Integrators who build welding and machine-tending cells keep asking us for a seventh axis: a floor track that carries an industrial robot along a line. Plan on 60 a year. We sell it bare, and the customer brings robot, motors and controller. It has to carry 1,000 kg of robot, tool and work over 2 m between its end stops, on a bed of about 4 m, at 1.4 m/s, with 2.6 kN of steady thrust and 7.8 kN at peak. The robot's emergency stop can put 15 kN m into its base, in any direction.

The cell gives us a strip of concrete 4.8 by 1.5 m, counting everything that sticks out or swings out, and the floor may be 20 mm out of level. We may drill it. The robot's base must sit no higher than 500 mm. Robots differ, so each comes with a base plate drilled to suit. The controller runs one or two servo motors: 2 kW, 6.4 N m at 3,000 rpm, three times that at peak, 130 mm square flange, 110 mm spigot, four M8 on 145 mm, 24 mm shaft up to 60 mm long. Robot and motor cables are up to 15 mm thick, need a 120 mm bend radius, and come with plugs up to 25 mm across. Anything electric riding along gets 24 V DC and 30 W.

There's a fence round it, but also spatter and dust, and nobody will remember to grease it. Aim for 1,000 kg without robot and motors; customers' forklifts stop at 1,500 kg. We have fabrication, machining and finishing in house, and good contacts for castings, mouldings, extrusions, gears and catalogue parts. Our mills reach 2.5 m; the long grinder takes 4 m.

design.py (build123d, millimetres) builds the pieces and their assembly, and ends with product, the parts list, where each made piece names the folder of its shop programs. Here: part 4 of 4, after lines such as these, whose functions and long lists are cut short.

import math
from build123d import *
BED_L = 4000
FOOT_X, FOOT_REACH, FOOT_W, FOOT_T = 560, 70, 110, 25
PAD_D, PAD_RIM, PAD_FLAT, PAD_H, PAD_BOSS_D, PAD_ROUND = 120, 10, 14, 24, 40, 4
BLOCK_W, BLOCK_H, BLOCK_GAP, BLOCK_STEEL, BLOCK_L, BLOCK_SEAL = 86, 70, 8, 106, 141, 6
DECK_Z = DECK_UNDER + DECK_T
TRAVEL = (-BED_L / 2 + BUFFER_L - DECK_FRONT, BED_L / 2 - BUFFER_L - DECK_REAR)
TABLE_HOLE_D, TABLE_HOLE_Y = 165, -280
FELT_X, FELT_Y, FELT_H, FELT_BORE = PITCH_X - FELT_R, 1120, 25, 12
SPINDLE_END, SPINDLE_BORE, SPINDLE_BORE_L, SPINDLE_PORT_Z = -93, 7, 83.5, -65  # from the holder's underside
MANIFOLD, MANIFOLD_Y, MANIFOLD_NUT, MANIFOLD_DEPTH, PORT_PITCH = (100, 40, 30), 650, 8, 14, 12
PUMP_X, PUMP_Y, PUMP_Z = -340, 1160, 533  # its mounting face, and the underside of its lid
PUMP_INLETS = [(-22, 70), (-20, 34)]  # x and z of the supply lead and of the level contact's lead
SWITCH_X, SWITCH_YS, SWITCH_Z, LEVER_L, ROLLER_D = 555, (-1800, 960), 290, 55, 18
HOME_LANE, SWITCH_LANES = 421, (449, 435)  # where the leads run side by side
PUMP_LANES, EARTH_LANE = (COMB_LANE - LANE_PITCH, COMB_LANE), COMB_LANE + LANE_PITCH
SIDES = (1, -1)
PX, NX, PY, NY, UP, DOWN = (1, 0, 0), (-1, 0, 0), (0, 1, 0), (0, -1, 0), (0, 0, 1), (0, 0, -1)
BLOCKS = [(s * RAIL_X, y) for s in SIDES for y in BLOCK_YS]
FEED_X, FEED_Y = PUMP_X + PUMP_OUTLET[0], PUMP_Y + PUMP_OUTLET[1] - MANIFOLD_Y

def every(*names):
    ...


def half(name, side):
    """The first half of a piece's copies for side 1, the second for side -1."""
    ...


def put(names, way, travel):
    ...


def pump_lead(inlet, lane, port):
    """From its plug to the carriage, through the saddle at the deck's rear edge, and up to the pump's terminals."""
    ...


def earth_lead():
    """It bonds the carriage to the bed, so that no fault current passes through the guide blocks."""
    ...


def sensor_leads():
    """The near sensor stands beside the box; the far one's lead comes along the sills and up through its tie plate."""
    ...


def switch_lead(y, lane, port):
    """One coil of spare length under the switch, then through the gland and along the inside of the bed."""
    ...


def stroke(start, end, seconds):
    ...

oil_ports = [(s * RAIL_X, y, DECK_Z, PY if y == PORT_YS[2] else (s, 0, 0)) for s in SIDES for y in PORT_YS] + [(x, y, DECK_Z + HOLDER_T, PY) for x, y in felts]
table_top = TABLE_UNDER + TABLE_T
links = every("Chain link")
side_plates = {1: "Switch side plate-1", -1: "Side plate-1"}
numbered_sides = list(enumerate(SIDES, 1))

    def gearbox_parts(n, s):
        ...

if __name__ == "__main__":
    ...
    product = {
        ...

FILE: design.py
        "followers": [{"joint": f"lever {n}", "between": [f"Switch lever-{n}", f"Striker-{n}"], "toward": -1} for n in (1, 2)],
        # Sold without motors, so it has no drives of its own. With two 2 kW servo motors (6.4 N m, 3000 rpm) it gives 2.6 kN at 1.4 m/s, and 7.8 kN at their peak.
        "drives": [],
        # The feet stand on the concrete and are clamped to it: the robot's 15 kN m is more than the weight alone holds down
        "stands": False, "mounted": every("Foot pad"),
        "tools": [{"on": "Robot plate-1", "at": [0, TABLE_HOLE_Y, table_top], "payload_kg": 1000}],
        "carries": [{"on": ["Robot plate-1"], "newtons": 9810}],
        "spec": {"grams": 1000000, "size": [2 * FOOT_X + PAD_D, None, None], "volts": 24, "watts": 30, "loads": [{"joint": "track", "newtons": 7800}],
                 "flows": [{"of": "oil", "bar": 8, "bore": 2, "in": [FEED_X, MANIFOLD_Y + FEED_Y, PUMP_Z], "out": [s * FELT_X, FELT_Y, DECK_Z + SPINDLE_PORT_Z]} for s in SIDES]},
        # Supply and signals come from the robot's cabinet, which also holds the servo drives, the speed monitor, the safety relay and the stop button.
        # One trunk cable comes up behind the first rib to the M23 pins of the distribution box. At each port pin 1 is 24 V DC, fused 2 A, and pin 3 is 0 V.
        #   Port 1, 1.3 A: pin 4, switched in the cabinet, and pin 3, 2 x 0.75 mm2 through duct and chain to the oil pump
        #   Port 2, 0.1 A: pins 1 and 4 through duct and chain to the pump's level contact
        #   Ports 3 and 6, 0.1 A: the sensors, which open pin 4 in a slow zone; the near one also homes the axis
        #   Ports 4 and 5, 0.1 A: the limit switches, NC from pin 1 to 2 and NO from pin 1 to 4, both to the safety relay, which cuts the drives
        #   The relay holds only with pin 2 live and pin 4 dead. Nothing else feeds pin 2, so a wrong plug, a break or a short drops it.
        #   Switches and pump have screw terminals, and are changed with their leads left in place.
        #   Earth: the site's wire goes between the nuts of the stud beside the box, and 6 mm2 runs from there to the deck, both on bare metal.
        #   The buyer's motor, brake, encoder and robot cables are drawn through the duct one by one with their plugs on, laid into the opened chain, tied to the combs,
        #   clamped along the deck, and led through the ribs' windows to the robot plate's hole.
        "cables": [
            *map(pump_lead, PUMP_INLETS, PUMP_LANES, (0, 1)), earth_lead(), *sensor_leads(),
            *map(switch_lead, SWITCH_YS, SWITCH_LANES, (3, 4)),
        ],
        # Screws and spindles that have no lock nut or lock washer go in with medium thread locker, which is not listed as a join
        "order": [
            {"put": every("Cross rib")},
            put(every("Web"), UP, 220),
            # Sleeves and frames are set by plugs through their holes, and welded to the plates while these lie flat
            *(step for n, s in numbered_sides for step in (
                {"group": f"side {n}", "steps": [{"put": [side_plates[s]]}, put(half("Side sleeve", s), (-s, 0, 0), 20)]}, put([f"@side {n}"], (s, 0, 0), 50))),
            {"group": "floor", "steps": [{"put": ["Floor plate-1"]}, put(every("Floor frame"), DOWN, 20)]},
            put(every("Tie plate"), UP, 60), put(["@floor"], UP, 60), put(every("Kerb"), UP, 60),
            *(put(half("Fixing block", e), (0, e, 0), 50) for e in SIDES),
            put(every("Left seat"), UP, 50), put(every("Right seat"), UP, 50),
            *(put(half(name, s), (s, 0, 0), 90) for name in ("Foot base", "Foot gusset") for s in SIDES),
            put(["Floor grommet-1"], UP, 20), put(["Web grommet-1"], PX, 20), put(every("Edge clip"), UP, 20),
            {"group": "duct", "steps": [{"put": ["Duct bottom-1"]}, put(every("Duct stud"), DOWN, 20), *(put([top], UP, 50) for top in every("Duct"))]},
            put(["@duct"], UP, 80), put(every("Duct washer"), DOWN, 20), put(every("Duct nut"), DOWN, 20),  # while the bed is still on its trestles
            put(every("Foot stud"), UP, 180), put(every("Pad nut"), DOWN, 30), put(every("Foot pad"), DOWN, 30), put(every("Foot lock nut"), UP, 130),
            put(["Earth stud-1"], UP, 20), *(put([copy], UP, 30) for copy in ("Earth lug-1", "Earth washer-1", *every("Earth nut"))),
            put(["Chain fixed end-1"], UP, 60), put(every("Fixed end screw"), UP, 20),
            put(["Distribution box-1"], UP, 60), put(every("Box screw"), UP, 30), put(every("Lead plug"), UP, 20),
            *(step for n, s in numbered_sides for step in (
                {"group": f"sensor {n}", "steps": [{"put": [f"Sensor bracket-{n}"]}, put([f"Home sensor-{n}"], PX, 60),
                                                   *(put([nut], way, 30) for nut, way in zip(half("Sensor nut", s), (PX, NX)))]},
                put([f"@sensor {n}"], UP, 60))),
            put(every("Sensor bracket screw"), UP, 20),
            put(every("Rail"), UP, 60), put(every("Rail screw"), UP, 60), put(every("Rail cap"), UP, 20),
            # The racks' lengths are set to pitch with a companion rack and screwed down; only then are the seats drilled through them for the pins
            put(every("Rack"), UP, 50), put(every("Rack screw"), UP, 50), put(every("Rack dowel"), UP, 50),
            *(put([f"Guide block-{n}", f"Block seal-{n}"], PY, BED_L / 2 + BLOCK_L - y) for n, (_, y) in enumerate(BLOCKS, 1)),
            {"group": "deck", "steps": [{"put": ["Deck-1"]}, *(put(half(name, e), (0, e, 0), 30) for name in ("Strike pad", "Strike pad screw") for e in SIDES),
                                        put(half("Rack brush", 1), DOWN, 80), put(half("Brush screw", 1), UP, 40)]},
            # The blocks at +x are clamped to their shoulders and screwed first; those at -x are tightened after one run along the rails
            put(every("Port ring"), UP, 10), put(["@deck"], UP, 60), put(every("Block screw"), UP, 40),
            *(step for n, s in numbered_sides for step in (
                {"group": f"drive {n}", "steps": [{"put": gearbox_parts(n, s)}, put([f"Gearbox plate-{n}"], DOWN, 130), put(half("Gearbox screw", s), DOWN, 30),
                                                  put([f"Key-{n}"], (s, 0, 0), 20), put([f"Pinion-{n}"], DOWN, 80), put([f"Pinion retainer-{n}"], DOWN, 20),
                                                  put([f"Wedge washer-{n}"], DOWN, 10), put([f"Pinion screw-{n}"], DOWN, 40)]},
                {"put": [f"@drive {n}"], "path": [[-7 * s, 0, 0], [0, 0, 130]]},
                {"group": f"adjuster {n}", "steps": [{"put": [f"Jack screw-{n}"]}, put([f"Jack nut-{n}"], (s, 0, 0), 50), put([f"Adjuster-{n}"], (s, 0, 0), 50)]},
                put([f"@adjuster {n}"], UP, 40),
                {"put": [f"Felt pinion-{n}"], "path": [[-10 * s, 0, 0], [0, 120, 0]]},
                {"group": f"spindle {n}", "steps": [{"put": [f"Felt holder-{n}"]}, put([f"Felt spindle-{n}"], DOWN, 20)]},
                put([f"@spindle {n}"], UP, 110))),
            put(every("Adjuster screw"), UP, 50), put(every("Mount washer"), UP, 20), put(every("Mount screw"), UP, 40),
            put(every("Felt washer"), DOWN, 10), put(every("Circlip"), DOWN, 10), put(every("Holder washer"), UP, 20), put(every("Holder screw"), UP, 40),
            put(half("Rack brush", -1), PY, 60), put(half("Brush screw", -1), UP, 40),  # the felts come in from this end, so these brushes follow them
            {"group": "oil lines", "steps": [{"put": ["Manifold-1"]},
                                             *(put([f"{name} tube-{n}"], (s, 0, 0), 20) for name in ("Front", "Middle", "Rear", "Felt") for n, s in numbered_sides),
                                             put(["Feed tube-1"], NX, 20), *(put([banjo], port[3], 20) for banjo, port in zip(every("Banjo"), oil_ports))]},
            put(half("Sealing ring", 1), UP, 10), put(["@oil lines"], UP, 260), put(every("Manifold screw"), UP, 50), put(half("Sealing ring", -1), UP, 10), put(every("Banjo bolt"), UP, 30),
            {"group": "chain bracket", "steps": [{"put": ["Chain bracket-1"]}, put(["Bracket rib-1"], NY, 90), put(["Bracket rib-2"], PY, 130)]},
            put(["@chain bracket"], UP, 50), put(every("Chain bracket screw"), UP, 30),
            put(["Chain moving end-1"], UP, 60), put(every("Moving end screw"), UP, 30), put(every("Moving end nut"), DOWN, 20),
            *({"put": [link], "in_place": "opened"} for link in links),  # the chain comes in one length, and its last cheeks spring over the fittings' pins
            *({"put": [tie], "in_place": "tied"} for tie in every("Cable tie")),
            put(every("Tube saddle") + ["Lead saddle-1"], UP, 20), {"put": ["Tube clip-1"], "path": [[0, 20, 0], [0, 0, 40]]}, put(every("Saddle screw"), UP, 30),
            put(["Earth lug-2"], UP, 10), put(["Earth washer-2"], UP, 10), put(["Earth screw-1"], UP, 20),
            put(["Pump bracket-1"], UP, 50), put(every("Pump bracket screw"), UP, 30),
            *(step for s in SIDES for step in ({"put": half("Cover post", s), "path": [[0, 0, 40], [60 * s, 0, 0]]}, put(half("Post screw", s), (s, 0, 0), 20))),
            *(step for n, e in numbered_sides for step in (
                {"group": f"end {n}", "steps": [{"put": [f"End plate-{n}"]}, put(half("Buffer", e) + half("Buffer stud", e), (0, -e, 0), 40), put(half("Buffer nut", e), (0, e, 0), 30),
                                                put(half("Cover angle", e), (0, -e, 0), 20), put(half("Angle screw", e), (0, -e, 0), 50)]},
                put([f"@end {n}"], (0, e, 0), 100), put(half("End washer", e), (0, e, 0), 20), put(half("End screw", e), (0, e, 0), 50))),
            put(every("Cover"), UP, 230), put(every("Cover screw"), UP, 20), *(put(half("Skirt screw", s), (s, 0, 0), 20) for s in SIDES),
            put(["Pump head-1", "Pump panel-1", "Pump gauge-1", "Pump back-1", "Pump reservoir-1", *every("Pump grommet")], UP, 200), put(every("Pump screw"), PX, 20),
            put(every("Cable gland"), PX, 20), put(every("Switch bracket"), PX, 30), put(every("Switch bracket screw"), PX, 20),
            *(put([f"Limit switch-{n}", f"Switch head-{n}", f"Switch lever-{n}"], PX, 30) for n in (1, 2)), put(every("Switch screw"), PX, 50),
            {"group": "robot plate", "steps": [{"put": ["Robot plate-1"]}, *(put(every(name), DOWN, 80) for name in ("Inner riser", "Plate rib", "Riser")),
                                               put(every("Plate dowel"), DOWN, 20), put(every("Striker"), DOWN, 20), put(every("Striker screw"), UP, 30)]},
            put(["@robot plate"], UP, 120), put(every("Plate screw"), UP, 120),
        ],
        "show": [*stroke(0, TRAVEL[0] + 10, 2.2), *stroke(TRAVEL[0] + 10, TRAVEL[1] - 10, 3), *stroke(TRAVEL[1] - 10, 0, 1.5)],
    }
